We rent out research robots to universities and software teams, and our own workshop repairs them.
We need a round mobile base that carries a lidar and maps indoor rooms.

1. Volume: 200 a year. Cost aim: 3,000 euros each for parts and assembly, without the lidar, and at most 15,000 euros for all tooling.
2. Fully equipped, it turns on the spot inside a 600 mm circle. Height at most 400 mm.
3. At most 30 kg without payload, so that two people can lift it.
4. The top takes 10 kg of further equipment.
5. At least 0.8 m/s on level, hard, dry indoor floors. A 5 mm dip must not cost it its drive.
6. 2.5 hours on a charge.
7. It charges itself at our docks. They have two sprung contacts, one 15 mm above the other, centred 64 mm above the floor, 29.2 V and 3 A. It may arrive 25 mm to one side. Its own contacts are dead away from the dock.
8. It carries our 16-channel lidar: 84 mm high, beams leaving 43 mm above its base and up to 15 degrees down, four M4 threads on a 44 mm square, two 4 mm pins 52 mm apart. Nothing on board may block its view.
9. It also carries our computer board (128 x 114 mm, 12 V, 20 W) and our 12 inch monitor (290 x 205 x 37 mm, VESA 75, 12 V, 10 W).
10. It notices near obstacles that the lidar misses, glass included, and stops before a downward stair.
11. An emergency stop halts it within 1 m from full speed with payload. No single failed part may keep the drives powered. The computer stays on.
12. A worn wheel is changed without opening the body. Battery and fuses are reached from above without dismantling the equipment on top.

# The design

**Weight, grip and turning circle**

1. **Load cases.** I allow 25 kg for the robot, so 35 kg or 343 N with payload. Accelerating at 1.5 m/s² takes 35 × 1.5 = 53 N, plus about 7 N of rolling drag: 30 N at each of two driven wheels.

2. **Two driven wheels on a central axle.** Steered wheels would need two more motors. With the axle through the middle, the drum turns within its own outline. The shell is 460 mm across, which leaves 70 mm all round inside the 600 mm circle for equipment that overhangs.

3. **Geared motors.** A hub motor saves the gearbox, but with Hall sensors alone and 15 pole pairs it gives 90 steps a turn, or 4.4 mm of floor. That is coarse for mapping. I buy a 60 W brushless motor with a 20:1 planetary gearbox and a 500-line encoder: 500 × 4 × 20 = 40,000 counts a turn. On 125 mm wheels, 150 rpm gives 0.98 m/s. Each wheel needs 30 N × 62.5 mm = 1.9 N m; the drive is rated at 3 N m. The wheel sits directly on the gearbox shaft, whose bearings allow 400 N radial. The tyre brings 126 N at full upward travel with payload. It acts 27 mm from the gearbox's face, which about the rear bearing equals 126 × 42 / 27.5 = 192 N at mid-shaft.

4. **Sprung drive wheels.** Rigid wheels among castors lose contact in a dip. An 80 mm trailing arm pivoted at axle height would gain or lose 30 × 62.5 / 80 = 23 N of tyre load with the direction of drive, a quarter of the 91 N that the tyre has with payload. So each carrier slides vertically, 8 mm up and 8 mm down, on two 10 mm hardened posts in ball bushes. Two springs of 2.2 N/mm, compressed 9 mm, give 40 N; the module's own 2.5 kg brings each tyre to 64 N. Clamp collars set 6 mm lower raise this to 91 N for the payload.

5. **Four castors.** Because the drive wheels are sprung, the castors must set the frame's height and keep it level. Four 50 mm castors sit 174 mm from the centre. I check balance on a lean build of 23.6 kg: 232 − 128 = 104 N stays on the castors. Braking at 2 m/s² with the mass centre estimated 128 mm up asks 23.6 × 2 × 0.128 = 6.0 N m. The front castors, 104 mm ahead of the axle when trailing, allow 104 × 0.104 = 10.8 N m with the mass centred over the axle.

**Body and chassis**

6. **One plate carries everything.** The base plate is 6 mm aluminium 6061 and the deck 4 mm. In steel of the same thickness, both together would add about 6 kg and break the 30 kg limit. A 2.5 mm steel pan guards the motors and ties the plate across their slots. It hangs 22 mm above the floor and leaves 1.5 mm under a fully lowered motor.

7. **Spun shell.** A moulded drum of this size would use up the tooling budget; a rolled wall would need a seam and a separate top ring. Spinning 2 mm aluminium needs one mandrel and gives wall, rounded shoulder and deck rim in one piece. The deck lies on seven posts, so the shell carries no payload.

**What the robot sees**

8. **Lidar over the computer.** Directly on the deck, the beams would leave at 175 + 43 = 218 mm, level with the monitor's top. I stack lidar, riser and computer case, which also leaves the deck free for the monitor. The 60 mm riser puts the beams at 339 mm. Without it, the lowest beam would strike the monitor from 228 mm outward, about half the screen. With a 34 mm riser it would still clip the monitor's far corner, beyond about 355 mm from the lidar, and the rear of the deck battery, beyond about 265 mm. The case lid is the computer's heat sink.

9. **Near field.** The lowest beam meets the floor 339 / tan 15° = 1.27 m away. Five sonars, which also detect glass, cover the front to 50 degrees each side. Eight infrared sensors look lower and sideways. Three drop sensors look down.

**Energy and stopping**

10. **Battery.** The docks' 29.2 V suits eight lithium iron phosphate cells in series. 25.6 V × 10 Ah × 0.8 = 205 Wh; at an estimated 70 W that is 2.9 h. The monitor's 10 W would cut it to 2.6 h, too little margin for an ageing pack, so it has its own 12 V pack on the deck.

11. **Docking.** Two nickel-plated brass bars follow the shell's curve and stand 2 mm proud. Their contact arcs reach 230 × sin 8° = 32 mm to each side. A diode keeps them dead off the dock.

12. **Stop circuit.** Two relays in series feed the drives; each coil runs through its own contact of the stop button. Computer and encoders are fed separately. When the second relay drops, it puts a 4.7 ohm resistor across the drives.

13. **Moving leads.** Each motor's phase lead lies in a level loop under the electronics shelf, which takes up the 8 mm travel each way. The three leads from inside to the deck have slack for a 200 mm lift.

**Making 200 a year**

- Base plate, deck, spring bridges, display stand, castor brackets, pan, shelf, battery tray and strap, shell tabs, service panel and computer case: laser-cut, and bent where needed. They need no dies; base plate, deck and spring bridges need drill jigs.
- Wheel carriers, case lid and riser: milled from plate, for their bores and pockets.
- Wheel hubs: turned, with the keyway broached; the rubber tyre is moulded on.
- Posts, pillars, spacers and hub washers: turned or cut from bar.
- Springs: coiled. Contact bars: bent from rod. Rubber stop washers and foam pad: cut from sheet. Circuit boards: etched and assembled.
- Sensor holders and contact block: printed in PA12, since a few hundred don't repay moulds.
- Bought: gear motors, bushes, castors, batteries, converters, sensors, switches, connectors.

**Assembly**

1. Fit pan, brake resistor, castors, drop sensors, guide posts and pillars to the base plate.
2. Lower each finished drive module onto its posts. Add springs and collars, then the bridge that joins the post tops.
3. Fit drive boards, battery, shelf with its boards, and the rear control panel.
4. Lower the shell with its sensors and screw it on from below. Add contact block, stop button and deck posts.
5. Build the deck separately, plug in its three leads and fasten it with three screws from above.

**Service**

- Wheel: remove one end screw from below, slide the wheel 15 mm outward and drop it through its slot.
- Battery and fuses: remove the three deck screws and lift the deck with everything on it.

**Check against the brief**

1. Cost: not costed. The spun shell, laser-cut sheet, printed holders and bought drives serve it. Quotes must show whether parts and assembly, without the lidar, stay within 3,000 euros, and mandrel, tyre mould and drill jigs within 15,000.
2. Size: met in height, 380 mm. The circle is missed until the loose leads are held: the monitor's supply lead bows farthest out, to about 274 mm, a 548 mm circle, but nothing keeps it there. Clips that still let the deck lift off are to be worked out.
3. Mass: met by estimate, 25 kg; to be weighed.
4. Payload: missed, as the deck has no fixing points for it. Deck and springs take 10 kg at the middle, with the spring collars reset, a job under the deck; to be tested. But the monitor covers the middle, so the load sits to one side, which matters under braking. Its fixing points must be set where the castors still prevent tipping and the load stays below the lidar's beams, to be worked out.
5. Speed: met forwards on mapped floor, 0.98 m/s; elsewhere it misses, held to 0.4 m/s until point 10 is cured. In a 5 mm dip each tyre keeps 64 − 22 = 42 N; full acceleration then needs a grip coefficient of 0.5, to be tested.
6. Running time: 2.9 h by estimate, without the added sensors of point 10. These must draw well under the monitor's 10 W, which would leave an ageing pack too little margin; to be tested.
7. Docking: met for the main battery, with 32 mm of sideways reach for the 25 mm asked, and bars 15 mm apart, centred 64 mm above the floor. Missed for the monitor's pack, which must be charged by hand. A charger fed from the dock must be added for it; its place, its lead to the deck and its share of the 3 A are to be worked out.
8. View: met. At the worst corner, the deck battery's, 310 mm away, the lowest beam passes at 339 − 83 = 256 mm, 14 mm clear. The riser has the lidar's four screws on a 44 mm square and its two pins 52 mm apart.
9. Computer and monitor: met in size and supply. The 128 × 114 mm board lies in a case 130 × 116 mm inside, and the monitor is screwed to its stand by the VESA 75 holes. The 12 V converter gives 60 W for the 30 W of computer and lidar; the monitor has its own pack. Cooling isn't shown: the processor's temperature under the lid must be measured at the full 20 W, and the lid given fins if it runs too hot.
10. Near obstacles: covered in front, to be tested with glass. Missed elsewhere: each side has a single infrared sensor, nothing but the lidar watches behind, and there is no bumper. The front's sensor columns must be repeated there, on a larger sensor board; their places between wheels, posts and control panel are to be worked out. Stairs: missed in part. The drop sensors lead the castors by about 80 mm on a square approach, enough only at 0.4 m/s, the limit on unmapped floor and in reverse. At a slant the lead shrinks, and in reverse a castor can arrive first. Sensors aimed at the floor ahead of every castor, both ways, must see an edge 0.98² / (2 × 2) = 0.24 m plus reaction distance early; their aim is to be worked out.
11. Stop: 35 kg × 0.98 m/s / 55 N per m/s = 0.62 m, using an estimated brake force; to be tested. If the second relay sticks, the drives get at most 0.13 A through the 220 ohm precharge resistor, too little to drive the robot, but that relay then leaves the brake resistor off. So the chopper transistor, which switches it in above 30 V, also does so at every stop; to be tested. There is no holding brake, so it must not park on a slope; the brief asks for level floors. The computer stays on, as only the drives lie behind the relays.
12. Repairs: met for wheel, battery and fuses. The two 7 A drive fuses plug into the power board like the others; if they were soldered, replacing one would be a board repair.

The model below doesn't have the payload's fixing points, the clips for the loose leads, the charger for the monitor's pack or the added sensors of point 10. All of them hold up its release.

design.py (build123d, millimetres) builds the pieces and their assembly, and ends with product, the parts list, where each made piece names the folder of its shop programs. Its other words: bodies: what moves as one, the first standing still; joins: how the copies of a body hold; joints: a tree, each at 0 in the pose drawn; holds_by: the pair that keeps a setting, or hand, or load; stops: copies that meet at the end of a range; couples: gears, screws, belts and cables; rolls: how it runs on the floor; springs: their two ends; cables: drawn only; order: each copy with the way it comes from, and how far; show: about six seconds of the product at work; along: threaded on before the wire is fixed; carries: the load of its use; yearly: how many are made in a year; spec: the ratings, loads, sizes and flows of such a product; drives: what moves each axis; tools: tool points with their payload; unit: two parts of one bought reducer or screw. Part 1 of 3:

FILE: design.py
"""Round differential-drive base with sonar ring, docking contacts, deck computer, display and 16-channel lidar."""
import math

from build123d import *


# Shell. Angles round the body count from the docking contacts (-y) toward +x.
BODY_R, SKIRT_Z, DECK_Z, SHOULDER_R = 230, 40, 175, 10
SHEET_T = 2  # aluminium sheet
WALL_R = BODY_R - SHEET_T
DECK_R, DECK_T, DECK_GAP = 215, 4, 1
COLUMN_ANGLES, SONAR_ANGLES, SIDE_ANGLES = (-30, 0, 30), (-50, 50), (-90, 90)
SONAR_Z, PORT_PITCH, SIDE_Z = 148, 26, 94
SONAR_PORT, IR_PORT, SIDE_PORT = 18, 13, 9
COLUMN_PORTS = ((0, SONAR_PORT), (-PORT_PITCH, IR_PORT), (-2 * PORT_PITCH, IR_PORT))  # height from the sonar, diameter
COLUMN_STUDS, SINGLE_STUD = (-14.5, -39), -16  # heights from the top port
HOLDER_W, HOLDER_BACK, COLLAR_T, COLLAR_RIM, STUD_L = 26, 10, 1.5, 1.2, 16
SENSOR_FACE, SENSOR_BACK = 0.3, 16  # behind the shell's outer face
CONTACT_W, CONTACT_H, CONTACT_Z, WINDOW_R = 102, 30, 64, 4
BAR_D, BAR_PITCH, BAR_BEND, BAR_ANGLE = 4, 15, 6, 8
BAR_LEG_X = (BODY_R - BAR_BEND) * math.sin(math.radians(BAR_ANGLE)) + BAR_BEND
BAR_BEND_Y = BODY_R - (BODY_R - BAR_BEND) * math.cos(math.radians(BAR_ANGLE))
BLOCK_BACK, BAR_END, BAR_THREAD, LUG_T, BLOCK_SCREW = 18, 27, 11, 0.8, (22, 11)  # behind the shell's outer face
SERVICE_W, SERVICE_H, SERVICE_Z, SERVICE_DEPTH = 124, 72, 124, 24  # rear recess; the stop button's head stands 15 proud of the shell
PANEL, PANEL_Y, PANEL_R, PANEL_CHEEK, PANEL_SCREW = (130, 118), BODY_R - SERVICE_DEPTH - SHEET_T, WALL_R - 1, 13, (30, 13)
STOP_AT, ROCKER_AT, RESET_AT, JACK_AT = (0, 0), (-40, 0), (40, 15), (40, -15)  # from the middle of the window, seen from behind
PANEL_HOLES = {STOP_AT: 22.4, RESET_AT: 16.2, ROCKER_AT: 23, JACK_AT: 12.2}
TAB_ANGLES, TAB_W, TAB_H, TAB_SCREW_R, TAB_END_R = (-158, -90, -20, 20, 90, 158), 16, 20, 216, 209
TAB_BACK = round(math.sqrt(WALL_R**2 - (TAB_W / 2) ** 2), 2)

# Screw holes
M4_CLEAR, M5_CLEAR, M4_SINK = 4.5, 5.5, 9
M4_CLINCH, M6_CLINCH, M3_STANDOFF, M4_INSERT = 5.4, 8.7, 4.2, 5
CHAMFER, EDGE, SLIP = 0.5, 0.3, 0.03  # lead-ins, broken edges, and the play of a slip fit
PITCH = {3: 0.5, 4: 0.7, 5: 0.8, 6: 1, 8: 1.25}

# Chassis
PLATE_R, PLATE_T, PLATE_Z = 226, 6, 41
FLOOR_Z = PLATE_Z + PLATE_T
PANEL_Z = FLOOR_Z + PANEL[1] / 2
MOTOR_SLOT, PLATE_WEB, SLOT_R = 36, 23, 4  # half widths
WHEEL_SLOT = (150, 204, 65)  # x limits and half width: a wheel slides 15 off its shaft and drops out below
STEEL_T, PAN_L, PAN_Z, PAN_FLANGE = 2.5, 190, 22, 60
PAN_SCREWS = [(x, y) for y in (-52, 52) for x in (-75, 75)]
DROP_SENSORS, DROP_D, DROP_L = [(-66, -186), (66, -186), (0, 185)], 12, 28  # they look down, ahead of the castors and behind them
CASTOR_ANGLES, CASTOR_R, CASTOR_OPENING = (-43, 43, 137, -137), 174, 90
CASTOR_D, CASTOR_W, CASTOR_H, CASTOR_TRAIL, CASTOR_PLATE, CASTOR_HOLES = 50, 20, 70, 23, 60, 48
BRACKET_W, BRACKET_SPAN, BRACKET_L, BRACKET_CORNER, BRACKET_SCREW = 62, 76, 126, 9, (55, 13)
CASTOR_NUT_EDGE = 9  # from the middle of an M6 clinch nut to the edge of its sheet
BRACKET_CROWN = CASTOR_HOLES + 2 * CASTOR_NUT_EDGE
POST_D, DECK_POST_L, PANEL_GAP = 14, DECK_Z - DECK_T - FLOOR_Z, 0.5
PANEL_POSTS = [(s * (PANEL[0] / 2 - 2 * SHEET_T), PANEL_Y - PANEL_GAP - POST_D / 2) for s in (-1, 1)]  # they back the panel when the stop button is struck
DECK_POSTS = [(-185, -88), (185, -88), *PANEL_POSTS, (185, 88), (-185, 88), (0, -176)]
DECK_SCREWS = DECK_POSTS[:3]  # these lie clear of all equipment, so the deck comes off from above; it rests on the other posts
POST_THREAD, GUIDE_WASHER_T = 13, 1.6

# Drive modules. x runs outward along the axle.
WHEEL_D, WHEEL_W, TRACK, TREAD_T, TREAD_R = 125, 32, 340, 8, 4
AXLE_Z, WHEEL_X, RIM_D = WHEEL_D / 2, (TRACK - WHEEL_W) / 2, WHEEL_D - 2 * TREAD_T
RIM_T, WEB_T, WEB_HOLES, WEB_HOLE, WEB_HOLE_R = 5, 15, 6, 22, 33
RATIO, GEAR_D, GEAR_L, MOTOR_D, MOTOR_L, ENCODER_D, ENCODER_L = 20, 56, 48, 57, 54, 40, 13
GEAR_BOSS, GEAR_BOSS_H, GEAR_PCD, GEAR_GRIP = 32, 3, 44, 6
SHAFT_D, GEAR_SHAFT_L, SHAFT_SHOULDER = 12, 25, (16, 4)  # lengths from the gearbox's face
BEARING_D, BEARING_W, GEAR_BEARINGS = 28, 8, (-19, -6)  # two 6001 in the gearbox's nose carry the wheel
SPACER_D, SPACER_BORE, SPACER_L, HUB_WASHER_D, HUB_WASHER_T = 18, 12.2, 7, 20, 4
KEY_B, KEY_L, KEY_DEPTH, KEY_AT, HUB_KEYWAY = 4, 12, 2.5, 17.5, 7.8  # DIN 6885
GEAR_X = WHEEL_X - SPACER_L - SHAFT_SHOULDER[1]
CARRIER_T, CARRIER_W, CARRIER_R, NOSE_D, GEAR_POCKET, LIP_T = 30, 128, 10, 66, GEAR_D + 1, 2
CARRIER_X = GEAR_X + GEAR_GRIP - CARRIER_T
TRAVEL, STOP_T, STOP_D = 8, 2, 22
GUIDE_D, GUIDE_X, GUIDE_Y, SPIGOT_D, SPIGOT_L = 10, CARRIER_X + CARRIER_T / 2, 50, 7, 5
BUSH_D, BUSH_L, BUSH_LIP_D, SEAT_D, SEAT_T = 19, 55, GUIDE_D + 2, 30, 2.5  # LM10LUU
CARRIER_Z = FLOOR_Z + STOP_T + TRAVEL
CARRIER_TOP = CARRIER_Z + LIP_T + BUSH_L
BRIDGE_Z, BRIDGE_RIM, BRIDGE_BACK = 157, 9, 12
PILLAR_X, PILLAR_Y, PILLAR_L = 172, 74, BRIDGE_Z - FLOOR_Z
BUFFER_D, BUFFER_H = 20, BRIDGE_Z - CARRIER_TOP - TRAVEL
# A clamp collar holds each spring on its post, 1 mm short of free while the wheel hangs. For 10 kg of payload the collars are set 6 lower.
SPRING_D, SPRING_WIRE, SPRING_COILS, SPRING_FREE, SPRING_L = 15, 1.4, 7, 39.5, 30.5
SPRING_Z = CARRIER_TOP + SEAT_T
CLAMP_D, CLAMP_H, CLAMP_SLIT, CLAMP_SCREW, CLAMP_Z = 24, 9, 1.5, (8.5, -3.5), SPRING_Z + SPRING_L

# Battery and electronics
BATTERY, BATTERY_Y, TRAY_T, TRAY_LIP, TRAY_LIP_L, BATTERY_PLAY = (162, 72, 108), 77, 1.5, 20, 136, 2
CUSHION, CUSHION_X = (30, 12, 3), 45  # foam that takes up that play, squeezed by a third
STRAP_W, STRAP_L, STRAP_R, PAD_T, PAD_FITTED = 30, 208, 3, 10, 7
STRAP_SCREWS = [(x, y) for x in (-96, 96) for y in (-4.5, 4.5)]  # their threads keep clear of the rear castors' openings
SHELF_Z, SHELF_W, SHELF_Y, SHELF_LIP, SHELF_NOTCH = FLOOR_Z + 60, 232, (-165, 54), 14, (176, 38, 3)
SHELF_POSTS = [(-103, 46), (103, 46), (-103, -51), (103, -51), (26, -155)]  # all clear of the boards
CLIP_PILLAR_L, CLIP_W, CLIP_BAND, CLIP_REACH, WIDE_CLIP, NARROW_CLIP = 30, 10, 1.2, 8, 8, 6  # on the two rear shelf posts
CLIP_Z = SHELF_Z + SHEET_T + CLIP_PILLAR_L
SHELF_GROMMETS, GROMMET_D = [(-33, -47), (33, -47), (0, -47)], 20
BOARD_T, BOARD_R, BOARD_EDGE, BOARD_HOLE, STANDOFF_L = 1.6, 3, 4, 3.2, 8
DRIVE_BOARD, DRIVE_AT = (62, 90), [(33, -92), (-33, -92)]
POWER_BOARD, POWER_AT = (124, 100), (-45, -110)
SENSOR_BOARD, SENSOR_AT = (84, 80), (65, -104)
CONTROL_BOARD, CONTROL_AT = (96, 62), (0, 0)
POWER_SOCKETS = {"battery": (-54, 28), "switch": (4, 40), "right drive": (29, 42), "left drive": (42, 42), "brake": (56, -8), "computer": (34, -21), "logic": (34, -33),
                 "stop": (-26, -44), "jack": (-54, 0), "dock": (-54, -18), "control": (2, -45)}
DRIVE_SOCKETS = {"supply": (-24, 31), "phases": (0, 38), "encoder": (26, -17), "bus": (13, -40)}
CONTROL_SOCKETS = {"supply": (42, 12), "left bus": (30, -25), "sensor bus": (12, -25), "right bus": (-12, -25), "computer bus": (-30, -25),
                   "power": (-43, -8), "lamp": (-43, 12), "reset": (-30, 25)}
SENSOR_BUS, SENSOR_SOCKETS = (-22, 34), [(9 * (k - 3.5), y) for k in range(8) for y in (-28, -11)]  # one for each sensor
PHASE_LOOP = [(52, -87, 88), (90, -87, 88), (90, -62, 88)]  # corners of the motor lead's level loop under the shelf; x runs outward
RESISTOR, RESISTOR_Y, RESISTOR_EARS, RESISTOR_LUGS = (15, 49, 16), -6, [(-10.7, -19.85), (10.7, 19.85)], 35  # the 50 W aluminium case
CONVERTER_12, CONVERTER_5, CONVERTER_AT, CONVERTER_EARS = (52, 54, 24), (32, 54, 16), [(-80, -10), (80, -10)], 68

# Deck equipment
CASE, CASE_AT, CASE_H, CASE_GAP, PORT_PLAY, PLUG_GRIP = (134, 120), (29, -128), 39, 0.5, 1, 0.04
CASE_SCREWS = [(x, y) for x in (-52, 52) for y in (-24, 24)]
COMPUTER, COMPUTER_SCREWS = (128, 114), [(x, y) for x in (-30, 30) for y in (-38, 38)]
CASE_WALL, CASE_SPACER_D, HEAT_PAD, HEAT_PAD_FITTED = CASE_H - CASE_GAP, 10, (44, 36, 2), 1.5  # the lid stands on four spacers
FRONT_PORTS = {"button": (-45, 15, 8, 8), "jack": (-28, 15, 10, 10), "usb": (-13, 15, 13, 7), "network": (8, 16, 16, 14), "terminal": (42, 16, 26, 12)}  # x, z, wide, high
SIDE_PORTS = {"terminal": (-40, 15, 26, 12), "video": (-2, 27, 32, 8)}  # y, z, wide, high
FRONT_LAMPS, FRONT_LAMP_D = [(20, 31), (37, 31)], 5
LID_H, LID_PAD, LID_STEP, LID_CHANNEL, LID_R = 19, 3, 2, 56, 2
LID_SPIGOT, LID_THREAD = [side - 2 * (SHEET_T + CASE_GAP) for side in CASE], 12
LID_POCKET, LID_POCKET_Y, LID_HOLE = (72, 32, 15), 38, (10, (12, -34))
LIDAR_AT, RISER, RISER_H, RISER_NOTCH, RISER_FOOT, RISER_SCREW, RISER_R, NOTCH_R, RISER_ROUND = (22, -135), 104, 60, 15, 4, 45, 3, 8, 1.5
RISER_POCKET, POCKET_R, LIDAR_SCREW, LIDAR_PIN = (72, 54), 8, 22, 26
PIN_HOLE = 3.97  # press fit for 4 m6 pins
RISER_Z = DECK_Z + CASE_H + LID_H + LID_PAD
RISER_ON_LID = (LIDAR_AT[0] - CASE_AT[0], LIDAR_AT[1] - CASE_AT[1])
LID_SCREWS, LID_SCREW_DEPTH = [(RISER_ON_LID[0] + s * 52, -CASE[1] / 2, 14) for s in (-1, 1)], 9  # in the lid's front face
LIDAR_D, LIDAR_BASE_H, LIDAR_WINDOW_H, LIDAR_CAP_H, LIDAR_RIBS, LIDAR_RIB_H = 102, 19, 47, 18, 60, 9
LIDAR_Z = RISER_Z + RISER_H
ANTENNA_Y, ANTENNA_Z, ANTENNA_STEM, ANTENNA_CAP = -24, 11, (14, 26), (21, 22)
DISPLAY, DISPLAY_AT, DISPLAY_YAW, SCREEN, DISPLAY_BACK = (290, 205, 18), (-56, 78), 11, (245, 172), (284, 162, 19, -17)
SCREEN_T, SCREEN_BED, SCREEN_SEAT, SCREEN_SQUEEZE = 3, 1.5, 5.5, 0.3
BEZEL_SCREW, DISPLAY_SOCKET, DISPLAY_SOCKET_AT = (84, 23), (6, 12, 3), (34, 16)  # in the display's sides: y and z
VESA = 75  # VESA 75, M4
STAND, STAND_Y, STAND_WINDOW, STAND_WINDOW_X = (266, 142), -20, (64, 100), 86
PACK, PACK_AT, TAPE_T = (97, 144, 65), (150, 50), 2  # its corners stay inside the shell's circle
PACK_STRIP, PACK_STRIP_X = (25, 120), (-32, 22)
BOX, BOX_AT = (50, 62, 37), (134, -117)
HUB_BOX, HUB_AT, HUB_YAW, PADDLE = (26, 30, 37), (125, -176), -25, (44, 7, 27)
LAMP_AT, LAMP_D, LAMP_STEM, LAMP_COLLAR, LAMP_LENS, LAMP_THREAD = (-166, -106), 28, (19, 24), 12, 15, 12
LENS_THREAD, LENS_THREAD_L, LENS_Z = 22, 5, LAMP_STEM[1] + LAMP_COLLAR
DECK_GROMMET_AT, DECK_GROMMET_D, DECK_LEADS = (-84, -100), 35, {4.5: -5, 2: 6}  # leads by diameter: x from its middle
DECK_PLUG_AT, COUPLING = (-127, -94, 130), (6, 20)  # in the 12 V lead under the deck, and in the antenna's lead

LOW, HIGH = (Align.CENTER, Align.CENTER, Align.MIN), (Align.CENTER, Align.CENTER, Align.MAX)


def turned(angle, x, y):
    """A point of the plan, turned about the origin."""
    c, s = math.cos(math.radians(angle)), math.sin(math.radians(angle))
    return x * c - y * s, x * s + y * c


def shifted(at, points):
    return [(at[0] + x, at[1] + y) for x, y in points]


def corners(x, y):
    return [(-x, -y), (x, -y), (x, y), (-x, y)]


def board_holes(size):
    return corners(size[0] / 2 - BOARD_EDGE, size[1] / 2 - BOARD_EDGE)


# Hole patterns that two pieces share
GUIDES, PILLARS = corners(GUIDE_X, GUIDE_Y), corners(PILLAR_X, PILLAR_Y)
BRACKET_SCREWS = [turned(a, x, y - CASTOR_R) for a in CASTOR_ANGLES for x, y in corners(*BRACKET_SCREW)]
TAB_SCREWS = [turned(a, 0, -TAB_SCREW_R) for a in TAB_ANGLES]
BLOCK_SCREWS = [(s * BLOCK_SCREW[0], BLOCK_SCREW[1] - BODY_R) for s in (-1, 1)]
SERVICE_SCREWS = [(s * PANEL_SCREW[0], PANEL_Y + PANEL_SCREW[1]) for s in (-1, 1)]
DRIVE_STANDOFFS = [p for at in DRIVE_AT for p in shifted(at, board_holes(DRIVE_BOARD))]
SHELF_STANDOFFS = [p for at, size in ((POWER_AT, POWER_BOARD), (SENSOR_AT, SENSOR_BOARD), (CONTROL_AT, CONTROL_BOARD)) for p in shifted(at, board_holes(size))]
CONVERTER_SCREWS = [(x, y + s * CONVERTER_EARS / 2) for x, y in CONVERTER_AT for s in (-1, 1)]
VESA_SCREWS = shifted(DISPLAY_AT, [turned(DISPLAY_YAW, *p) for p in corners(VESA / 2, VESA / 2)])
GEAR_SCREWS = [turned(a, GEAR_PCD / 2, 0) for a in (45, 135, 225, 315)]
RESISTOR_SCREWS = shifted((0, RESISTOR_Y), RESISTOR_EARS)
PLATE_TAPPED = {4: PAN_SCREWS + BRACKET_SCREWS + shifted((0, BATTERY_Y), STRAP_SCREWS), 3: DRIVE_STANDOFFS + RESISTOR_SCREWS}
PLATE_CLEAR = {M4_CLEAR: DECK_POSTS + SHELF_POSTS + TAB_SCREWS + BLOCK_SCREWS + SERVICE_SCREWS, M5_CLEAR: PILLARS, DROP_D + 0.5: DROP_SENSORS}
DECK_HOLES = {M4_CLEAR: VESA_SCREWS, M5_CLEAR: shifted(CASE_AT, CASE_SCREWS), LAMP_THREAD + 0.5: [LAMP_AT], DECK_GROMMET_D: [DECK_GROMMET_AT]}
SHELF_HOLES = {M4_CLEAR: SHELF_POSTS, GROMMET_D: SHELF_GROMMETS, M3_STANDOFF: SHELF_STANDOFFS, M4_CLINCH: CONVERTER_SCREWS}
CASE_HOLES = {M5_CLEAR: CASE_SCREWS, M3_STANDOFF: COMPUTER_SCREWS}
SHELL_PORTS = ([(a, SONAR_Z + z, d) for a in COLUMN_ANGLES for z, d in COLUMN_PORTS]
               + [(a, SONAR_Z, SONAR_PORT) for a in SONAR_ANGLES] + [(a, SIDE_Z, SIDE_PORT) for a in SIDE_ANGLES])
SHELL_STUDS = ([(a, SONAR_Z + z) for a in COLUMN_ANGLES for z in COLUMN_STUDS]
               + [(a, SONAR_Z + SINGLE_STUD) for a in SONAR_ANGLES] + [(a, SIDE_Z + SINGLE_STUD) for a in SIDE_ANGLES])
SENSORS = sorted([(a, z, "sonar" if d == SONAR_PORT else "infrared") for a, z, d in SHELL_PORTS]
                 + [(math.degrees(math.atan2(x, -y)), PLATE_Z + DROP_L, "drop") for x, y in DROP_SENSORS])  # angle, height and kind, in the order of their sockets


def on_wall(angle, z, inward=0):
    """A place on the shell's outer face; its y points to the middle of the robot."""
    return Rot(0, 0, angle) * Pos(0, inward - BODY_R, z)


def folded(points, thick):
    """The section of a strip whose middle line runs through points, bent at an inside radius of one thickness."""
    with BuildSketch() as section:
        with BuildLine():
            FilletPolyline(*points, radius=1.5 * thick)
        trace(line_width=thick)
    return section.sketch


def hat(span, height, length, thick):
    """A hat section: feet on y = 0, span between the legs, height under the crown."""
    leg, foot, crown = (span + thick) / 2, thick / 2, height + thick / 2
    return folded([(-length / 2, foot), (-leg, foot), (-leg, crown), (leg, crown), (leg, foot), (length / 2, foot)], thick)


def end_circles(part, radius):
    return part.edges().filter_by(GeomType.CIRCLE).filter_by(lambda e: abs(e.radius - radius) < 0.001)


# Chassis

def plate_outline():
    with BuildSketch() as well:  # the opening for one wheel and its gear motor
        with Locations((PLATE_WEB, 0)):
            Rectangle(WHEEL_SLOT[0] - PLATE_WEB, 2 * MOTOR_SLOT, align=(Align.MIN, Align.CENTER))
        with Locations((WHEEL_SLOT[0], 0)):
            Rectangle(WHEEL_SLOT[1] - WHEEL_SLOT[0], 2 * WHEEL_SLOT[2], align=(Align.MIN, Align.CENTER))
        fillet(well.vertices(), SLOT_R)
    with BuildSketch() as outline:
        Circle(PLATE_R)
        with PolarLocations(0, 2):
            add(well.sketch, mode=Mode.SUBTRACT)
        with Locations(*[turned(a, 0, -CASTOR_R) for a in CASTOR_ANGLES]):
            Circle(CASTOR_OPENING / 2, mode=Mode.SUBTRACT)
    return outline.sketch


def make_base_plate():
    with BuildPart() as plate:
        extrude(plate_outline(), PLATE_T)
        chamfer(plate.faces().filter_by(Axis.Z).edges(), EDGE)
        for d, points in (*PLATE_TAPPED.items(), *PLATE_CLEAR.items(), (SPIGOT_D, GUIDES)):
            with Locations(*points):
                Hole(d / 2)
        chamfer(end_circles(plate, SPIGOT_D / 2).group_by(Axis.Z)[-1], EDGE)
        chamfer([mouth for d in PLATE_TAPPED for mouth in end_circles(plate, d / 2).group_by(Axis.Z)[0]], EDGE)  # the threads' open ends
    return plate.part


def make_belly_pan():  # guards the motors and stiffens the plate across their slots
    with BuildPart() as pan:
        extrude(Plane.YZ * hat(2 * MOTOR_SLOT, PLATE_Z - PAN_Z - STEEL_T, 2 * PAN_FLANGE, STEEL_T), PAN_L / 2, both=True)
        with Locations(*PAN_SCREWS):
            Hole(M4_CLEAR / 2)
    return pan.part


def make_castor_bracket():
    with BuildPart() as bracket:
        extrude(Plane.XZ * hat(BRACKET_SPAN, CASTOR_H - FLOOR_Z, BRACKET_L, STEEL_T), BRACKET_W / 2, both=True)
        chamfer(bracket.edges().filter_by(Axis.Z).filter_by(lambda e: abs(e.center().X) > BRACKET_L / 2 - 0.1), BRACKET_CORNER)
        with BuildSketch(Plane.XY.offset(CASTOR_H - FLOOR_Z)):  # the crown widens round the clinch nuts
            RectangleRounded(BRACKET_CROWN, BRACKET_CROWN, CASTOR_NUT_EDGE)
        extrude(amount=STEEL_T)
        with Locations(*corners(*BRACKET_SCREW)):
            Hole(M4_CLEAR / 2)
        with GridLocations(CASTOR_HOLES, CASTOR_HOLES, 2, 2):
            Hole(M6_CLINCH / 2)
    return bracket.part


def post(diameter, length, thread):
    with BuildPart() as bar:
        Cylinder(diameter / 2, length, align=LOW)
        chamfer(bar.edges().filter_by(GeomType.CIRCLE), CHAMFER)
        with Locations(Plane.XY.offset(length), Plane.YX):
            Hole(thread / 2, POST_THREAD)
    return bar.part


def make_deck_post():
    return post(POST_D, DECK_POST_L, 4)


def make_bridge_pillar():
    return post(POST_D, PILLAR_L, 5)


def make_guide_post():  # 10 h6 shaft for linear ball bushes
    with BuildPart() as guide:
        Cylinder(GUIDE_D / 2, PILLAR_L, align=LOW)
        chamfer(guide.edges().filter_by(GeomType.CIRCLE), EDGE)
        with Locations((0, 0, -SPIGOT_L)):
            Cylinder((SPIGOT_D - SLIP) / 2, PILLAR_L + 2 * SPIGOT_L, align=LOW)
        ends = end_circles(guide, (SPIGOT_D - SLIP) / 2).sort_by(Axis.Z)
        chamfer([ends[0], ends[-1]], CHAMFER)
        with Locations(Plane.XY.offset(PILLAR_L + SPIGOT_L), Plane.YX.offset(SPIGOT_L)):
            Hole(4 / 2, POST_THREAD)
    return guide.part


def bridge_outline():
    reach = PILLAR_X - GUIDE_X
    side = [(-BRIDGE_BACK, GUIDE_Y + BRIDGE_RIM), (reach - BRIDGE_RIM, PILLAR_Y + BRIDGE_RIM), (reach + BRIDGE_RIM, PILLAR_Y + BRIDGE_RIM)]
    with BuildSketch() as outline:
        Polygon(*[(x, -y) for x, y in side], *reversed(side), align=None)
        fillet(outline.vertices(), BRIDGE_RIM)
        with Locations((reach, -PILLAR_Y), (reach, PILLAR_Y)):
            Circle(M5_CLEAR / 2, mode=Mode.SUBTRACT)
    return outline.sketch


def make_spring_bridge():
    with BuildPart() as bridge:
        extrude(bridge_outline(), PLATE_T)
        with GridLocations(0, 2 * GUIDE_Y, 1, 2):
            Hole(SPIGOT_D / 2)
        chamfer(end_circles(bridge, SPIGOT_D / 2).group_by(Axis.Z)[0], EDGE)
        Hole(6 / 2)  # M6 for the buffer
    return bridge.part


def ring(outside, bore, height):
    with BuildPart() as part:
        Cylinder(outside / 2, height, align=LOW)
        Hole(bore / 2)
    return part.part


def make_stop_washer():  # stretched over the post
    return ring(STOP_D, GUIDE_D - 0.4, STOP_T)


def make_spring():
    return ring(SPRING_D, SPRING_D - 2 * SPRING_WIRE, SPRING_L)


# Drive module

def carrier_outline():
    """Seen along the axle, which is the origin."""
    with BuildSketch() as outline:
        with Locations((0, (CARRIER_Z + CARRIER_TOP) / 2 - AXLE_Z)):
            RectangleRounded(CARRIER_W, CARRIER_TOP - CARRIER_Z, 1)
        Circle(NOSE_D / 2)
        fillet(outline.vertices().filter_by(lambda v: abs(v.X) < NOSE_D / 2 + 1 and v.Y < 0), CARRIER_R)
    return outline.sketch


def make_wheel_carrier():
    """A plate with a pocket for the gearbox. z runs outward along the axle from its inner face; y is up"""
    with BuildPart() as carrier:
        extrude(carrier_outline(), CARRIER_T)
        Hole(GEAR_BOSS / 2)  # H7 for the gearbox's boss
        Cylinder(GEAR_POCKET / 2, CARRIER_T - GEAR_GRIP, align=LOW, mode=Mode.SUBTRACT)
        chamfer([end_circles(carrier, d / 2).sort_by(Axis.Z)[0] for d in (GEAR_POCKET, GEAR_BOSS)], CHAMFER)
        with Locations(*GEAR_SCREWS):
            Hole(M5_CLEAR / 2)
        with Locations(*[Plane((x, CARRIER_TOP - AXLE_Z, CARRIER_T / 2), z_dir=(0, 1, 0)) for x in (-GUIDE_Y, GUIDE_Y)]):
            CounterBoreHole(BUSH_LIP_D / 2, BUSH_D / 2, BUSH_L)  # H7; a bush stands on the lip
        chamfer(end_circles(carrier, BUSH_D / 2).group_by(Axis.Y)[-1], CHAMFER)
    return carrier.part


def turned_ring(outside, bore, height):
    with BuildPart() as part:
        Cylinder(outside / 2, height, align=LOW)
        Hole(bore / 2)
        chamfer(part.edges().filter_by(GeomType.CIRCLE), EDGE)
    return part.part


def make_bearing_spacer():  # between the shoulder at the gearbox's bearing and the hub
    return turned_ring(SPACER_D, SPACER_BORE, SPACER_L)


def make_hub_washer():  # spans the hub's bore under the end screw
    return turned_ring(HUB_WASHER_D, M4_CLEAR, HUB_WASHER_T)


def make_wheel_hub():  # z = 0 is its inner face
    with BuildPart() as hub:
        Cylinder(RIM_D / 2, WHEEL_W, align=LOW)
        with Locations((0, 0, WEB_T)):
            Cylinder(RIM_D / 2 - RIM_T, WHEEL_W, align=LOW, mode=Mode.SUBTRACT)
        Hole(SHAFT_D / 2)  # H7
        chamfer(end_circles(hub, SHAFT_D / 2) + end_circles(hub, RIM_D / 2 - RIM_T).sort_by(Axis.Z)[-1:], CHAMFER)
        with PolarLocations(WEB_HOLE_R, WEB_HOLES):
            Hole(WEB_HOLE / 2)
        Box(HUB_KEYWAY, KEY_B, WHEEL_W, align=(Align.MIN, Align.CENTER, Align.MIN), mode=Mode.SUBTRACT)
    return hub.part


def make_tyre():
    with BuildPart() as tyre:
        Cylinder(WHEEL_D / 2, WHEEL_W, align=LOW)
        fillet(tyre.edges().filter_by(GeomType.CIRCLE), TREAD_R)
        Hole(RIM_D / 2)
    return tyre.part


# Battery mount, shelf and boards

def make_battery_tray():
    side = BATTERY[1] / 2 + BATTERY_PLAY + TRAY_T / 2
    with BuildPart() as tray:
        extrude(Plane.YZ * folded([(-side, TRAY_LIP), (-side, TRAY_T / 2), (side, TRAY_T / 2), (side, TRAY_LIP)], TRAY_T), TRAY_LIP_L / 2, both=True)
        with BuildSketch():
            RectangleRounded(STRAP_L, STRAP_W, STRAP_R)
        extrude(amount=TRAY_T)
        with Locations(*STRAP_SCREWS):
            Hole(M4_CLEAR / 2)
    return tray.part


def make_battery_strap():
    with BuildPart() as strap:
        extrude(Plane.XZ * hat(BATTERY[0] + 2 * BATTERY_PLAY, BATTERY[2] + PAD_FITTED, STRAP_L, STEEL_T), STRAP_W / 2, both=True)
        fillet(strap.edges().filter_by(Axis.Z).filter_by(lambda e: abs(e.center().X) > STRAP_L / 2 - 0.1), STRAP_R)
        with Locations(*STRAP_SCREWS):
            Hole(M4_CLEAR / 2)
    return strap.part


def make_battery_pad():  # the strap squeezes it by 30%
    with BuildPart() as pad:
        with BuildSketch():
            RectangleRounded(TRAY_LIP_L, STRAP_W, 2)
        extrude(amount=PAD_T)
    return pad.part


def make_shelf():
    side = (SHELF_W - SHEET_T) / 2
    with BuildPart() as shelf:
        extrude(Plane.XZ.offset(-SHELF_Y[1]) * folded([(-side, SHELF_LIP), (-side, SHEET_T / 2), (side, SHEET_T / 2), (side, SHELF_LIP)], SHEET_T), SHELF_Y[1] - SHELF_Y[0])
        with BuildSketch():  # room for the battery
            with Locations((0, SHELF_Y[1])):
                RectangleRounded(*SHELF_NOTCH)
        extrude(amount=SHEET_T, mode=Mode.SUBTRACT)
        for d, points in SHELF_HOLES.items():
            with Locations(*points):
                Hole(d / 2)
    return shelf.part


def bare_board(size):
    with BuildPart() as board:
        with BuildSketch():
            RectangleRounded(*size, BOARD_R)
        extrude(amount=BOARD_T)
        with Locations(*board_holes(size)):
            Hole(BOARD_HOLE / 2)
    return board.part


def make_drive_board():
    return bare_board(DRIVE_BOARD)


def make_power_board():
    return bare_board(POWER_BOARD)


def make_control_board():
    return bare_board(CONTROL_BOARD)


def make_sensor_board():
    return bare_board(SENSOR_BOARD)


# Shell and what sits in it. Pieces on the wall have their origin on its outer face, with y inward.

def make_shell():
    """z = 0 is the top face; the wall rises along z, as it lies on the spinning mandrel."""
    height = DECK_Z - SKIRT_Z
    upright = Pos(0, 0, DECK_Z) * Rot(0, 180, 0)
    with BuildPart() as shell:
        with BuildSketch(Plane.XZ):
            with BuildLine():
                FilletPolyline((DECK_R + DECK_GAP, SHEET_T / 2), (BODY_R - SHEET_T / 2, SHEET_T / 2), (BODY_R - SHEET_T / 2, height), radius=SHOULDER_R - SHEET_T / 2)
            trace(line_width=SHEET_T)
        revolve(axis=Axis.Z, revolution_arc=360)
        chamfer([*shell.edges().group_by(Axis.Z)[-1], end_circles(shell, DECK_R + DECK_GAP).sort_by(Axis.Z)[0]], EDGE)  # skirt and deck opening
        for angle, z, d in SHELL_PORTS:
            with Locations(upright * on_wall(angle, z) * Rot(90, 0, 0)):
                Cylinder(d / 2, 10, mode=Mode.SUBTRACT)
        for angle, z, size in ((0, CONTACT_Z, (CONTACT_W, CONTACT_H)), (180, SERVICE_Z, (SERVICE_W, SERVICE_H))):
            with BuildSketch(upright * on_wall(angle, z) * Rot(90, 0, 0)):
                RectangleRounded(*size, WINDOW_R)
            extrude(amount=20, both=True, mode=Mode.SUBTRACT)
    return shell.part


def make_shell_tab():
    back = TAB_SCREW_R - TAB_BACK + SHEET_T / 2
    with BuildPart() as tab:
        extrude(Plane.YZ * folded([(TAB_SCREW_R - TAB_END_R, SHEET_T / 2), (back, SHEET_T / 2), (back, TAB_H)], SHEET_T), TAB_W / 2, both=True)
        Hole(M4_CLINCH / 2)
    return tab.part


def holder(ports, studs):
    """A saddle that seats on the inside of the wall, and traps the sensors' collars behind it."""
    top = ports[0][1] / 2 + 4
    bottom = min(ports[-1][0] - ports[-1][1] / 2 - 4, studs[-1] - 6)
    with BuildPart() as saddle:
        with BuildSketch(Plane.XZ):
            with Locations((0, (top + bottom) / 2)):
                RectangleRounded(HOLDER_W, top - bottom, 4)
        extrude(amount=-HOLDER_BACK)
        with Locations((0, BODY_R, 0)):
            Cylinder(WALL_R, 2 * (top - bottom), rotation=(0, 0, 90), mode=Mode.INTERSECT)
        for z, d in ports:
            with Locations(Plane.XZ.shift_origin((0, 0, z))):
                CounterBoreHole(d / 2 + 0.15, d / 2 + COLLAR_RIM + 0.15, SHEET_T + SENSOR_FACE + COLLAR_T)
        for z in studs:
            with Locations(Plane.XZ.shift_origin((0, 0, z))):
                CounterBoreHole(1.8, 2.5, SHEET_T + 1.4)
    return saddle.part


def make_column_holder():
    return holder(COLUMN_PORTS, COLUMN_STUDS)


def make_sonar_holder():
    return holder([(0, SONAR_PORT)], [SINGLE_STUD])


def make_side_holder():
    return holder([(0, SIDE_PORT)], [SINGLE_STUD])


def make_contact_block():
    """Its curved face lies flush in the shell's window; it stands on the base plate."""
    foot, play, window_play = FLOOR_Z - CONTACT_Z, 0.6, 0.8
    with BuildSketch() as land:  # what the bars lie on
        with Locations((0, BODY_R)):
            Circle(BODY_R - BAR_D / 2)
        Rectangle(2 * BAR_LEG_X - BAR_D - play, 2 * BLOCK_BACK, mode=Mode.INTERSECT)
        fillet(land.vertices().group_by(Axis.Y)[0], BAR_BEND - BAR_D / 2 + play)
    with BuildPart() as grooves:
        with BuildSketch(Plane.XZ):
            with GridLocations(0, BAR_PITCH, 1, 2):
                SlotCenterToCenter(2 * BAR_LEG_X, BAR_D + play)
        extrude(amount=-12)
        extrude(land.sketch, CONTACT_H, both=True, mode=Mode.SUBTRACT)
    with BuildPart() as face:
        with BuildSketch(Plane.XZ):
            RectangleRounded(CONTACT_W - 2 * window_play, CONTACT_H - 2 * window_play, WINDOW_R)
        extrude(amount=-BLOCK_BACK)
        with Locations((0, BODY_R, 0)):
            Cylinder(BODY_R, CONTACT_H, rotation=(0, 0, 90), mode=Mode.INTERSECT)
    with BuildPart() as block:
        Box(CONTACT_W + 8, BLOCK_BACK, -2 * foot, align=(Align.CENTER, Align.MIN, Align.CENTER))
        with Locations((0, BODY_R, 0)):
            Cylinder(WALL_R - window_play, -2 * foot, rotation=(0, 0, 90), mode=Mode.INTERSECT)
        add(face.part)
        add(grooves.part, mode=Mode.SUBTRACT)
        with Locations(*[Plane.XZ.shift_origin((x, 0, z)) for x, z in corners(BAR_LEG_X, BAR_PITCH / 2)]):
            Hole((BAR_D + play) / 2)
        with Locations(*[(s * BLOCK_SCREW[0], BLOCK_SCREW[1], foot) for s in (-1, 1)]):
            Cylinder(M4_INSERT / 2, 10, align=LOW, mode=Mode.SUBTRACT)
    return block.part


def make_contact_bar():
    side = [turned(s * BAR_ANGLE, 0, -BODY_R) for s in (-1, 0, 1)]
    with BuildPart() as bar:
        with BuildLine() as path:
            arc = ThreePointArc(*shifted((0, BODY_R), side))
            for end, s in ((0, -1), (1, 1)):
                RadiusArc(arc @ end, (s * BAR_LEG_X, BAR_BEND_Y), -s * BAR_BEND)
                Line((s * BAR_LEG_X, BAR_BEND_Y), (s * BAR_LEG_X, BAR_END))
        with BuildSketch(Plane.XZ.offset(-BAR_END)):
            with Locations((-BAR_LEG_X, 0)):
                Circle(BAR_D / 2)
        sweep(path=path.wire())
    return bar.part


def make_service_panel():
    """A folded recess behind the rear window for stop button, switches and charge socket. z = 0 is its back, and z points outward"""
    x, y, mid, bend = (PANEL[0] - SHEET_T) / 2, (PANEL[1] - SHEET_T) / 2, SHEET_T / 2, 2 * SHEET_T
    with BuildPart() as panel:
        extrude(Plane.YZ * folded([(-y, SERVICE_DEPTH), (-y, mid), (y, mid), (y, SERVICE_DEPTH)], SHEET_T), PANEL[0] / 2 - bend, both=True)
        with Locations((0, 0, -PANEL_Y)):  # roof and foot follow the shell's wall
            Cylinder(PANEL_R, 2 * PANEL[1], rotation=(90, 0, 0), mode=Mode.INTERSECT)
        extrude(Plane.XZ * folded([(-x, PANEL_CHEEK), (-x, mid), (x, mid), (x, PANEL_CHEEK)], SHEET_T), PANEL[1] / 2 - bend, both=True)
        for (across, up), d in PANEL_HOLES.items():
            with Locations((across, SERVICE_Z + up - PANEL_Z)):
                Hole(d / 2)
        with Locations(*[Plane.XZ.shift_origin((s * PANEL_SCREW[0], 0, PANEL_SCREW[1])).offset(y) for s in (-1, 1)]):
            Cylinder(M4_CLINCH / 2, 2 * SHEET_T, mode=Mode.SUBTRACT)
    return panel.part


# Deck

def make_deck():
    with BuildPart() as deck:
        Cylinder(DECK_R, DECK_T, align=LOW)
        chamfer(end_circles(deck, DECK_R), EDGE)
        for d, points in DECK_HOLES.items():
            with Locations(*points):
                Hole(d / 2)
        with Locations(*[(x, y, DECK_T) for x, y in DECK_SCREWS]):
            CounterSinkHole(M4_CLEAR / 2, M4_SINK / 2, counter_sink_angle=90)
    return deck.part


def make_computer_case():
    x, y, mid, bend = (CASE[0] - SHEET_T) / 2, (CASE[1] - SHEET_T) / 2, SHEET_T / 2, 2 * SHEET_T
    with BuildPart() as case:
        extrude(Plane.XZ * folded([(-x, CASE_WALL), (-x, mid), (x, mid), (x, CASE_WALL)], SHEET_T), CASE[1] / 2 - bend, both=True)
        extrude(Plane.YZ * folded([(-y, CASE_WALL), (-y, mid), (y, mid), (y, CASE_WALL)], SHEET_T), CASE[0] / 2 - bend, both=True)
        with Locations((0, 0, bend)):  # the walls run on to close the corners
            with GridLocations(0, 2 * y, 1, 2):
                Box(CASE[0], SHEET_T, CASE_WALL - bend, align=LOW)
            with GridLocations(2 * x, 0, 2, 1):
                Box(SHEET_T, CASE[1] - 2 * (SHEET_T + CASE_GAP), CASE_WALL - bend, align=LOW)
        for plane, ports in ((Plane.XZ.offset(y), FRONT_PORTS), (Plane.YZ.offset(-x), SIDE_PORTS)):
            with BuildSketch(plane):
                for across, z, wide, high in ports.values():
                    with Locations((across, z)):
                        RectangleRounded(wide + PORT_PLAY, high + PORT_PLAY, 1)
            extrude(amount=SHEET_T, both=True, mode=Mode.SUBTRACT)
        with Locations(*[Plane.XZ.shift_origin((across, 0, z)).offset(CASE[1] / 2) for across, z in FRONT_LAMPS]):
            Hole(FRONT_LAMP_D / 2, SHEET_T)
        for d, points in CASE_HOLES.items():
            with Locations(*points):
                Hole(d / 2)
    return case.part


def make_case_lid():
    """The computer's heat sink. The riser stands on its four pads."""
    top = LID_H + LID_PAD
    with BuildPart() as lid:
        with BuildSketch():
            RectangleRounded(*CASE, LID_R)
        extrude(amount=top)
        with BuildSketch():  # locates it between the case's walls
            RectangleRounded(*LID_SPIGOT, LID_R)
        extrude(amount=-LID_STEP)
        with Locations((*RISER_ON_LID, top)):
            Box(LID_CHANNEL, 2 * CASE[1], LID_PAD, align=HIGH, mode=Mode.SUBTRACT)
            Box(2 * CASE[0], LID_CHANNEL, LID_PAD, align=HIGH, mode=Mode.SUBTRACT)
            with Locations(*corners(RISER_SCREW, RISER_SCREW)):
                Hole(4 / 2, LID_THREAD)
        with BuildSketch(Plane.XY.offset(-LID_STEP)):
            with Locations((RISER_ON_LID[0], -LID_POCKET_Y), (RISER_ON_LID[0], LID_POCKET_Y)):
                RectangleRounded(*LID_POCKET[:2], POCKET_R)
        extrude(amount=LID_POCKET[2], mode=Mode.SUBTRACT)
        with Locations(*[(x, y, -LID_STEP) for x, y in CASE_SCREWS]):
            Cylinder(5 / 2, LID_THREAD, align=LOW, mode=Mode.SUBTRACT)
        with Locations(LID_HOLE[1]):  # the antenna's lead
            Hole(LID_HOLE[0] / 2)
        with Locations(*[Plane(point, z_dir=(0, -1, 0)) for point in LID_SCREWS]):
            Hole(3 / 2, LID_SCREW_DEPTH)
    return lid.part


def riser_outline():
    with BuildSketch() as outline:
        Rectangle(RISER, RISER)
        with GridLocations(RISER, RISER, 2, 2):
            RectangleRounded(2 * RISER_NOTCH, 2 * RISER_NOTCH, NOTCH_R, mode=Mode.SUBTRACT)
        fillet(outline.vertices().filter_by(lambda v: max(abs(v.X), abs(v.Y)) > RISER / 2 - 0.1), LID_R)
    return outline.sketch


def make_lidar_riser():
    with BuildPart() as riser:
        with BuildSketch():
            RectangleRounded(RISER, RISER, RISER_R)
        extrude(amount=RISER_FOOT)
        extrude(riser_outline(), RISER_H)
        fillet(riser.edges().group_by(Axis.Z)[-1], RISER_ROUND)
        with BuildSketch():
            RectangleRounded(RISER_POCKET[0], RISER_POCKET[0], POCKET_R)
        extrude(amount=RISER_POCKET[1], mode=Mode.SUBTRACT)
        with Locations(*corners(RISER_SCREW, RISER_SCREW), *corners(LIDAR_SCREW, LIDAR_SCREW)):
            Hole(M4_CLEAR / 2)
        with GridLocations(2 * LIDAR_PIN, 0, 2, 1):  # for the lidar's locating pins
            Hole(PIN_HOLE / 2)
        with Locations(Plane((RISER / 2, ANTENNA_Y, ANTENNA_Z), z_dir=(1, 0, 0))):
            Hole(8 / 2, RISER / 2)
    return riser.part


def stand_outline():
    with BuildSketch() as outline:
        with Locations((0, STAND_Y)):
            RectangleRounded(*STAND, 6)
            with GridLocations(2 * STAND_WINDOW_X, 0, 2, 1):
                RectangleRounded(*STAND_WINDOW, 10, mode=Mode.SUBTRACT)
        Circle(VESA * 0.4, mode=Mode.SUBTRACT)
        with GridLocations(VESA, VESA, 2, 2):
            Circle(M4_CLEAR / 2, mode=Mode.SUBTRACT)
    return outline.sketch


def make_display_stand():
    with BuildPart() as stand:
        extrude(stand_outline(), PLATE_T)
    return stand.part


# Standard parts

BUTTON_HEADS = {3: (5.7, 1.65, 2), 4: (7.6, 2.2, 2.5), 5: (9.5, 2.75, 3), 6: (10.5, 3.3, 4)}  # ISO 7380: across, high, key
CAP_HEADS = {3: (5.5, 3, 2.5), 4: (7, 4, 3), 5: (8.5, 5, 4)}  # ISO 4762
NUTS = {3: (5.5, 2.4), 4: (7, 3.2), 12: (18, 6)}  # across flats, high
CLINCH_NUTS = {4: (M4_CLINCH, 7.9, 2), 6: (M6_CLINCH, 11, 4)}  # shank, body, high


def hexagon(across_flats):
    with BuildSketch() as sketch:
        RegularPolygon(across_flats / 2, 6, major_radius=False)
    return sketch.sketch


def make_button_screw(d, length):
    across, high, key = BUTTON_HEADS[d]
    with BuildPart() as screw:
        with BuildSketch(Plane.XZ):
            with BuildLine():
                Polyline((0.38 * d + 0.2, high), (0, high), (0, -length), (0.39 * d, -length), (d / 2, 0.12 * d - length), (d / 2, 0), (across / 2, 0), (across / 2, 0.15 * high))
                RadiusArc((across / 2, 0.15 * high), (0.38 * d + 0.2, high), -0.6 * across)
            make_face()
        revolve(axis=Axis.Z)
        extrude(Plane.XY.offset(high) * hexagon(key), -0.6 * high, mode=Mode.SUBTRACT)
    return screw.part


def make_cap_screw(d, length):
    across, high, key = CAP_HEADS[d]
    with BuildPart() as screw:
        Cylinder(across / 2, high, align=LOW)
        Cylinder(d / 2, length, align=HIGH)
        rims = screw.edges().sort_by(Axis.Z)
        chamfer([rims[0], rims[-1]], 0.1 * d)
        extrude(Plane.XY.offset(high) * hexagon(key), -0.55 * high, mode=Mode.SUBTRACT)
    return screw.part


def make_countersunk_screw(d, length):
    with BuildPart() as screw:
        Cone(d / 2, 1.12 * d, 0.62 * d, align=HIGH)
        Cylinder(d / 2, length, align=HIGH)
        chamfer(screw.edges().sort_by(Axis.Z)[0], 0.1 * d)
        extrude(hexagon(2.5), -1.6, mode=Mode.SUBTRACT)
    return screw.part


def make_nut(d, across=None, high=None):
    with BuildPart() as nut:
        extrude(hexagon(across or NUTS[d][0]), high or NUTS[d][1])
        Hole(d / 2)
    return nut.part


def make_lock_nut():  # M3, nylon insert
    with BuildPart() as nut:
        extrude(hexagon(NUTS[3][0]), NUTS[3][1])
        Cylinder(2.6, 4, align=LOW)
        chamfer(nut.edges().sort_by(Axis.Z)[-1], 0.4)
        Hole(1.5)
    return nut.part


def make_clinch_nut(d):
    shank, body, high = CLINCH_NUTS[d]
    with BuildPart() as nut:
        Cylinder(body / 2, high, align=LOW)
        Cylinder(shank / 2, 0.9, align=HIGH)
        Hole(d / 2)
    return nut.part


def make_insert():
    with BuildPart() as insert:
        Cylinder(M4_INSERT / 2, 8, align=HIGH)
        Hole(2)
    return insert.part


def make_shelf_standoff():
    with BuildPart() as standoff:
        extrude(hexagon(7), SHELF_Z - FLOOR_Z)
        with Locations(Plane.XY.offset(SHELF_Z - FLOOR_Z), Plane.YX):
            Hole(2, 10)
    return standoff.part


def make_stud_pillar(d, length):
    with BuildPart() as standoff:
        extrude(hexagon(NUTS[d][0]), length)
        Cylinder(d / 2, 2 * d, align=HIGH)
        with Locations((0, 0, length)):
            Hole(d / 2, 2 * d)
    return standoff.part


def make_weld_stud():
    with BuildPart() as stud:
        Cylinder(2.25, 1, align=LOW)
        Cylinder(1.5, STUD_L, align=LOW)
    return stud.part


def make_dowel():
    with BuildPart() as pin:
        Cylinder(2, 10, align=LOW)
        chamfer(pin.edges().filter_by(GeomType.CIRCLE), 0.4)
    return pin.part


def make_key():
    with BuildPart() as key:
        with BuildSketch():
            SlotOverall(KEY_L, KEY_B)
        extrude(amount=KEY_B)
        chamfer(key.edges().group_by(Axis.Z)[0] + key.edges().group_by(Axis.Z)[-1], 0.2)
    return key.part


def make_clamp_collar():
    """Slit toward +x; its screw comes from -y."""
    with BuildPart() as collar:
        Cylinder(CLAMP_D / 2, CLAMP_H, align=LOW)
        Hole(GUIDE_D / 2)
        chamfer(collar.edges().filter_by(GeomType.CIRCLE), EDGE)
        Box(CLAMP_D, CLAMP_SLIT, CLAMP_H, align=(Align.MIN, Align.CENTER, Align.MIN), mode=Mode.SUBTRACT)
        with Locations(Location((*CLAMP_SCREW, CLAMP_H / 2), (90, 0, 0))):
            Cylinder(3, CLAMP_D, align=LOW, mode=Mode.SUBTRACT)
            Hole(1.6, -CLAMP_SCREW[1])
            Hole(1.5)
    return collar.part


def make_linear_bush():
    with BuildPart() as bush:
        Cylinder(BUSH_D / 2 - 0.01, BUSH_L, align=LOW)  # with the play of an H7 seat
        chamfer(bush.edges().filter_by(GeomType.CIRCLE), 0.4)
        with Locations((0, 0, 5.5), (0, 0, 48.2)):  # grooves for retaining rings
            Cylinder(BUSH_D / 2, 1.3, align=LOW, mode=Mode.SUBTRACT)
            Cylinder(9, 1.3, align=LOW)
        Hole(GUIDE_D / 2 + 0.02)
    return bush.part


def make_buffer():
    with BuildPart() as buffer:
        Cylinder(BUFFER_D / 2, BUFFER_H, align=HIGH)
        fillet(buffer.edges().sort_by(Axis.Z)[0], 3)
        Cylinder(3, 10, align=LOW)
    return buffer.part


def make_grommet(hole, panel, bores):
    """bores is {diameter: x}. One off the middle is slit to the rim, so that a cable with its plug on goes in from the side."""
    with BuildPart() as grommet:
        Cylinder(hole / 2 + 2.5, 2, align=LOW)
        with Locations((0, 0, -panel)):
            Cylinder(hole / 2 + 1.2, 2, align=HIGH)
        fillet(grommet.edges().filter_by(GeomType.CIRCLE), 0.8)
        Cylinder(hole / 2, panel, align=HIGH)
        for d, x in bores.items():
            with Locations((x, 0)):
                Hole(d / 2)
            if x:
                with Locations((x + math.copysign(hole / 2, x), 0)):
                    Box(hole, 0.2, hole, mode=Mode.SUBTRACT)
    return grommet.part


def make_cable_clip(d):
    """A P-clip, drawn closed: the screw is the origin, and the cable runs along y."""
    with BuildPart() as clip:
        with BuildSketch():
            Rectangle(CLIP_REACH + d / 2, CLIP_W, align=(Align.MIN, Align.CENTER))
            Circle(CLIP_W / 2)
        extrude(amount=2 * CLIP_BAND)
        Hole(2.2)
        with Locations(Location((CLIP_REACH + d / 2, 0, CLIP_BAND + d / 2), (90, 0, 0))):
            Cylinder(d / 2 + CLIP_BAND, CLIP_W)
            Cylinder(d / 2, CLIP_W, mode=Mode.SUBTRACT)
    return clip.part


def make_ring_terminal():
    with BuildPart() as terminal:
        Cylinder(4.2, LUG_T, align=LOW)
        Box(9, 4, LUG_T, align=(Align.MIN, Align.CENTER, Align.MIN))
        with Locations((13, 0, 2.6)):
            Cylinder(2.5, 11, rotation=(0, 90, 0))
        Hole(2.15)
    return terminal.part


def make_tape(length, width, thick):
    with BuildPart() as tape:
        Box(length, width, thick, align=LOW)
    return tape.part


# Castor: the plate's top is z = 0, and the wheel trails toward -x

CASTOR_AXLE = Pos(-CASTOR_TRAIL, 0, CASTOR_D / 2 - CASTOR_H) * Rot(90, 0, 0)

def make_castor_plate():
    with BuildPart() as plate:
        with BuildSketch():
            RectangleRounded(CASTOR_PLATE, CASTOR_PLATE, 5)
        extrude(amount=-2)
        with GridLocations(CASTOR_HOLES, CASTOR_HOLES, 2, 2):
            Hole(3.1)
        with Locations((0, 0, -2)):  # upper ball race and king pin
            Cone(18.4, 14.4, 3.6, align=HIGH)
            Cylinder(4, 10.2, align=HIGH)
        with Locations((0, 0, -12.2)):
            Cone(3.6, 5.8, 1.8, align=HIGH)
    return plate.part


def make_castor_fork():
    crown, inside = -10, CASTOR_W + 5
    with BuildPart() as fork:
        with BuildSketch(Plane.YZ):
            with Locations((0, crown - CASTOR_H)):
                RectangleRounded(inside + 4, 2 * CASTOR_H, 5)
                RectangleRounded(inside, 2 * CASTOR_H - 4, 3, mode=Mode.SUBTRACT)
        extrude(amount=CASTOR_D, both=True)
        with BuildSketch(Plane.XZ):
            with Locations((-CASTOR_TRAIL, CASTOR_D / 2 - CASTOR_H)):
                Circle(7.8)
            with Locations((0, crown - 4)):
                Rectangle(40, 8)
            make_hull()
        extrude(amount=CASTOR_D, both=True, mode=Mode.INTERSECT)
        with Locations((0, 0, crown)):  # lower ball race
            Cone(20, 18.4, 4, align=LOW)
            Cylinder(4.1, 24, mode=Mode.SUBTRACT)
        with Locations(CASTOR_AXLE):
            Cylinder(3, inside + 12)
        for side in (-1, 1):  # bolt head and nut
            extrude(Plane(CASTOR_AXLE).offset(side * (inside / 2 + 2)) * hexagon(9.6), side * 3.5)
    return fork.part


def make_castor_wheel():
    with BuildPart() as wheel:
        with Locations(CASTOR_AXLE):
            Cylinder(CASTOR_D / 2, CASTOR_W)
        fillet(wheel.edges().filter_by(GeomType.CIRCLE), 3.2)
        with Locations(CASTOR_AXLE):
            with Locations((0, 0, -CASTOR_W / 2), (0, 0, CASTOR_W / 2)):
                Cylinder(19, 1.2, mode=Mode.SUBTRACT)
                Cylinder(16.5, 12, mode=Mode.SUBTRACT)
            Cylinder(7.4, CASTOR_W + 4.6)
            Cylinder(3.1, CASTOR_D, mode=Mode.SUBTRACT)
    return wheel.part


# Gear motor: the gearbox's face is z = 0, the shaft points to +z, x is up

def make_gearbox_case():
    with BuildPart() as case:
        Cylinder(GEAR_D / 2, GEAR_L, align=HIGH)
        Cylinder(GEAR_BOSS / 2 - 0.01, GEAR_BOSS_H, align=LOW)
        rims = case.edges().sort_by(Axis.Z)
        chamfer([rims[0], rims[-1]], 0.5)
        with Locations((0, 0, -20)):  # ring gear
            Cylinder(22, GEAR_L - 24, align=HIGH, mode=Mode.SUBTRACT)
        with Locations(*[(0, 0, z) for z in GEAR_BEARINGS]):
            Cylinder(BEARING_D / 2, BEARING_W, align=LOW, mode=Mode.SUBTRACT)
        Hole(SHAFT_SHOULDER[0] / 2 + 0.5)
        with Locations(*GEAR_SCREWS):
            Cylinder(2.5, 10, align=HIGH, mode=Mode.SUBTRACT)
    return case.part


def make_gearbox_output():
    with BuildPart() as output:
        with Locations((0, 0, -20.2)):  # the planet carriers of both stages
            Cylinder(18, GEAR_L - 25, align=HIGH)
            Cylinder(SHAFT_D / 2 - 0.005, 20.2 + GEAR_SHAFT_L, align=LOW)  # h6
        chamfer(output.edges().sort_by(Axis.Z)[-1], 0.5)
        with Locations((0, 0, SHAFT_SHOULDER[1])):
            Cylinder(SHAFT_SHOULDER[0] / 2, 1.9, align=HIGH)
        for z in (-23, -34):
            with Locations((0, 0, z)), PolarLocations(13, 3):
                Cylinder(8.8, 8, align=HIGH)  # planets
        with Locations((0, 0, -31)):
            Cylinder(4.2, 20, align=HIGH, mode=Mode.SUBTRACT)
        with Locations((0, 0, GEAR_SHAFT_L)):
            Hole(4 / 2, POST_THREAD)
        with BuildSketch(Plane.YZ.offset(SHAFT_D / 2 - KEY_DEPTH)):
            with Locations((0, KEY_AT)):
                SlotOverall(KEY_L, KEY_B, rotation=90)
        extrude(amount=KEY_B, mode=Mode.SUBTRACT)
    return output.part


def make_motor_stator():
    with BuildPart() as stator:
        with Locations((0, 0, -GEAR_L)):
            Cylinder(MOTOR_D / 2, MOTOR_L, align=HIGH)
        chamfer(stator.edges().filter_by(GeomType.CIRCLE), 1.5)
        with Locations((0, 0, -GEAR_L - 9)):
            Cylinder(14.5, MOTOR_L - 18, align=HIGH, mode=Mode.SUBTRACT)
        with Locations((0, 0, -GEAR_L - MOTOR_L / 2)), PolarLocations(20, 9):
            Box(9, 5, MOTOR_L - 22, mode=Mode.SUBTRACT)  # winding slots
        Hole(4.03)
        with Locations((MOTOR_D / 2 + 1, 0, -GEAR_L - MOTOR_L + 10)):  # keyed socket for the phases
            Box(10, 14, 10)
    return stator.part


def make_motor_rotor():
    with BuildPart() as rotor:
        with Locations((0, 0, -GEAR_L - 9.2)):
            Cylinder(14, MOTOR_L - 18.4, align=HIGH)
        with Locations((0, 0, -32)):  # its front end is the sun gear
            Cylinder(4, GEAR_L + MOTOR_L - 24, align=HIGH)
        with Locations((0, 0, -GEAR_L - MOTOR_L - 5)):  # code disc
            Cylinder(15, 1, align=HIGH)
    return rotor.part


def make_encoder():
    with BuildPart() as encoder:
        with Locations((0, 0, -GEAR_L - MOTOR_L)):
            Cylinder(ENCODER_D / 2, ENCODER_L, align=HIGH)
            Cylinder(ENCODER_D / 2 - 2, ENCODER_L - 2, align=HIGH, mode=Mode.SUBTRACT)
        fillet(encoder.edges().sort_by(Axis.Z)[0], 1.5)
        with Locations((ENCODER_D / 2 + 2, 0, -GEAR_L - MOTOR_L - 6)):  # keyed socket for Hall sensors and encoder
            Box(8, 14, 7)
    return encoder.part


# Batteries, converters, sensors and switches

def wrapped_pack(size):
    with BuildPart() as pack:
        Box(*size, align=LOW)
        fillet(pack.edges(), 3)
    return pack.part


def make_converter(size):
    with BuildPart() as converter:
        Box(*size, align=LOW)
        with Locations((0, 0, size[2])), GridLocations(6, 0, size[0] // 6 - 1, 1):
            Box(3, size[1], 5, align=HIGH, mode=Mode.SUBTRACT)  # fins
        with BuildSketch():
            SlotCenterToCenter(CONVERTER_EARS, 12, rotation=90)
        extrude(amount=2)
        with GridLocations(0, CONVERTER_EARS, 1, 2):
            Hole(M4_CLEAR / 2)
    return converter.part


def make_sensor(port):
    """A round sensor that fills a port of the shell: origin on the wall's outer face, z inward."""
    with BuildPart() as sensor:
        with Locations((0, 0, SENSOR_FACE)):
            Cylinder(port / 2 - 0.15, SENSOR_BACK - 4, align=LOW)
            with Locations((0, 0, SHEET_T)):
                Cylinder(port / 2 + COLLAR_RIM - 0.15, COLLAR_T, align=LOW)
            face = port / 2 - 1.5 if port == SONAR_PORT else port / 4
            Cylinder(face + 0.6, 0.8, align=LOW, mode=Mode.SUBTRACT)  # the gap round its membrane or lens
            Cylinder(face, 1, align=LOW)
        with Locations((0, 0, SENSOR_BACK)):  # keyed socket
            Box(7, 4, 4, align=HIGH)
    return sensor.part


def make_drop_sensor():
    """Its flange lies under z = 0, and it looks down"""
    with BuildPart() as sensor:
        Cylinder(DROP_D / 2 + 2, 2, align=HIGH)
        Cylinder(DROP_D / 2, DROP_L - 4, align=LOW)
        chamfer(sensor.edges().sort_by(Axis.Z)[-1], CHAMFER)
        Box(7, 4, DROP_L, align=LOW)  # keyed socket
        with Locations((0, 0, -2)), GridLocations(5, 0, 2, 1):  # lenses
            Cylinder(2, 2, mode=Mode.SUBTRACT)
    return sensor.part
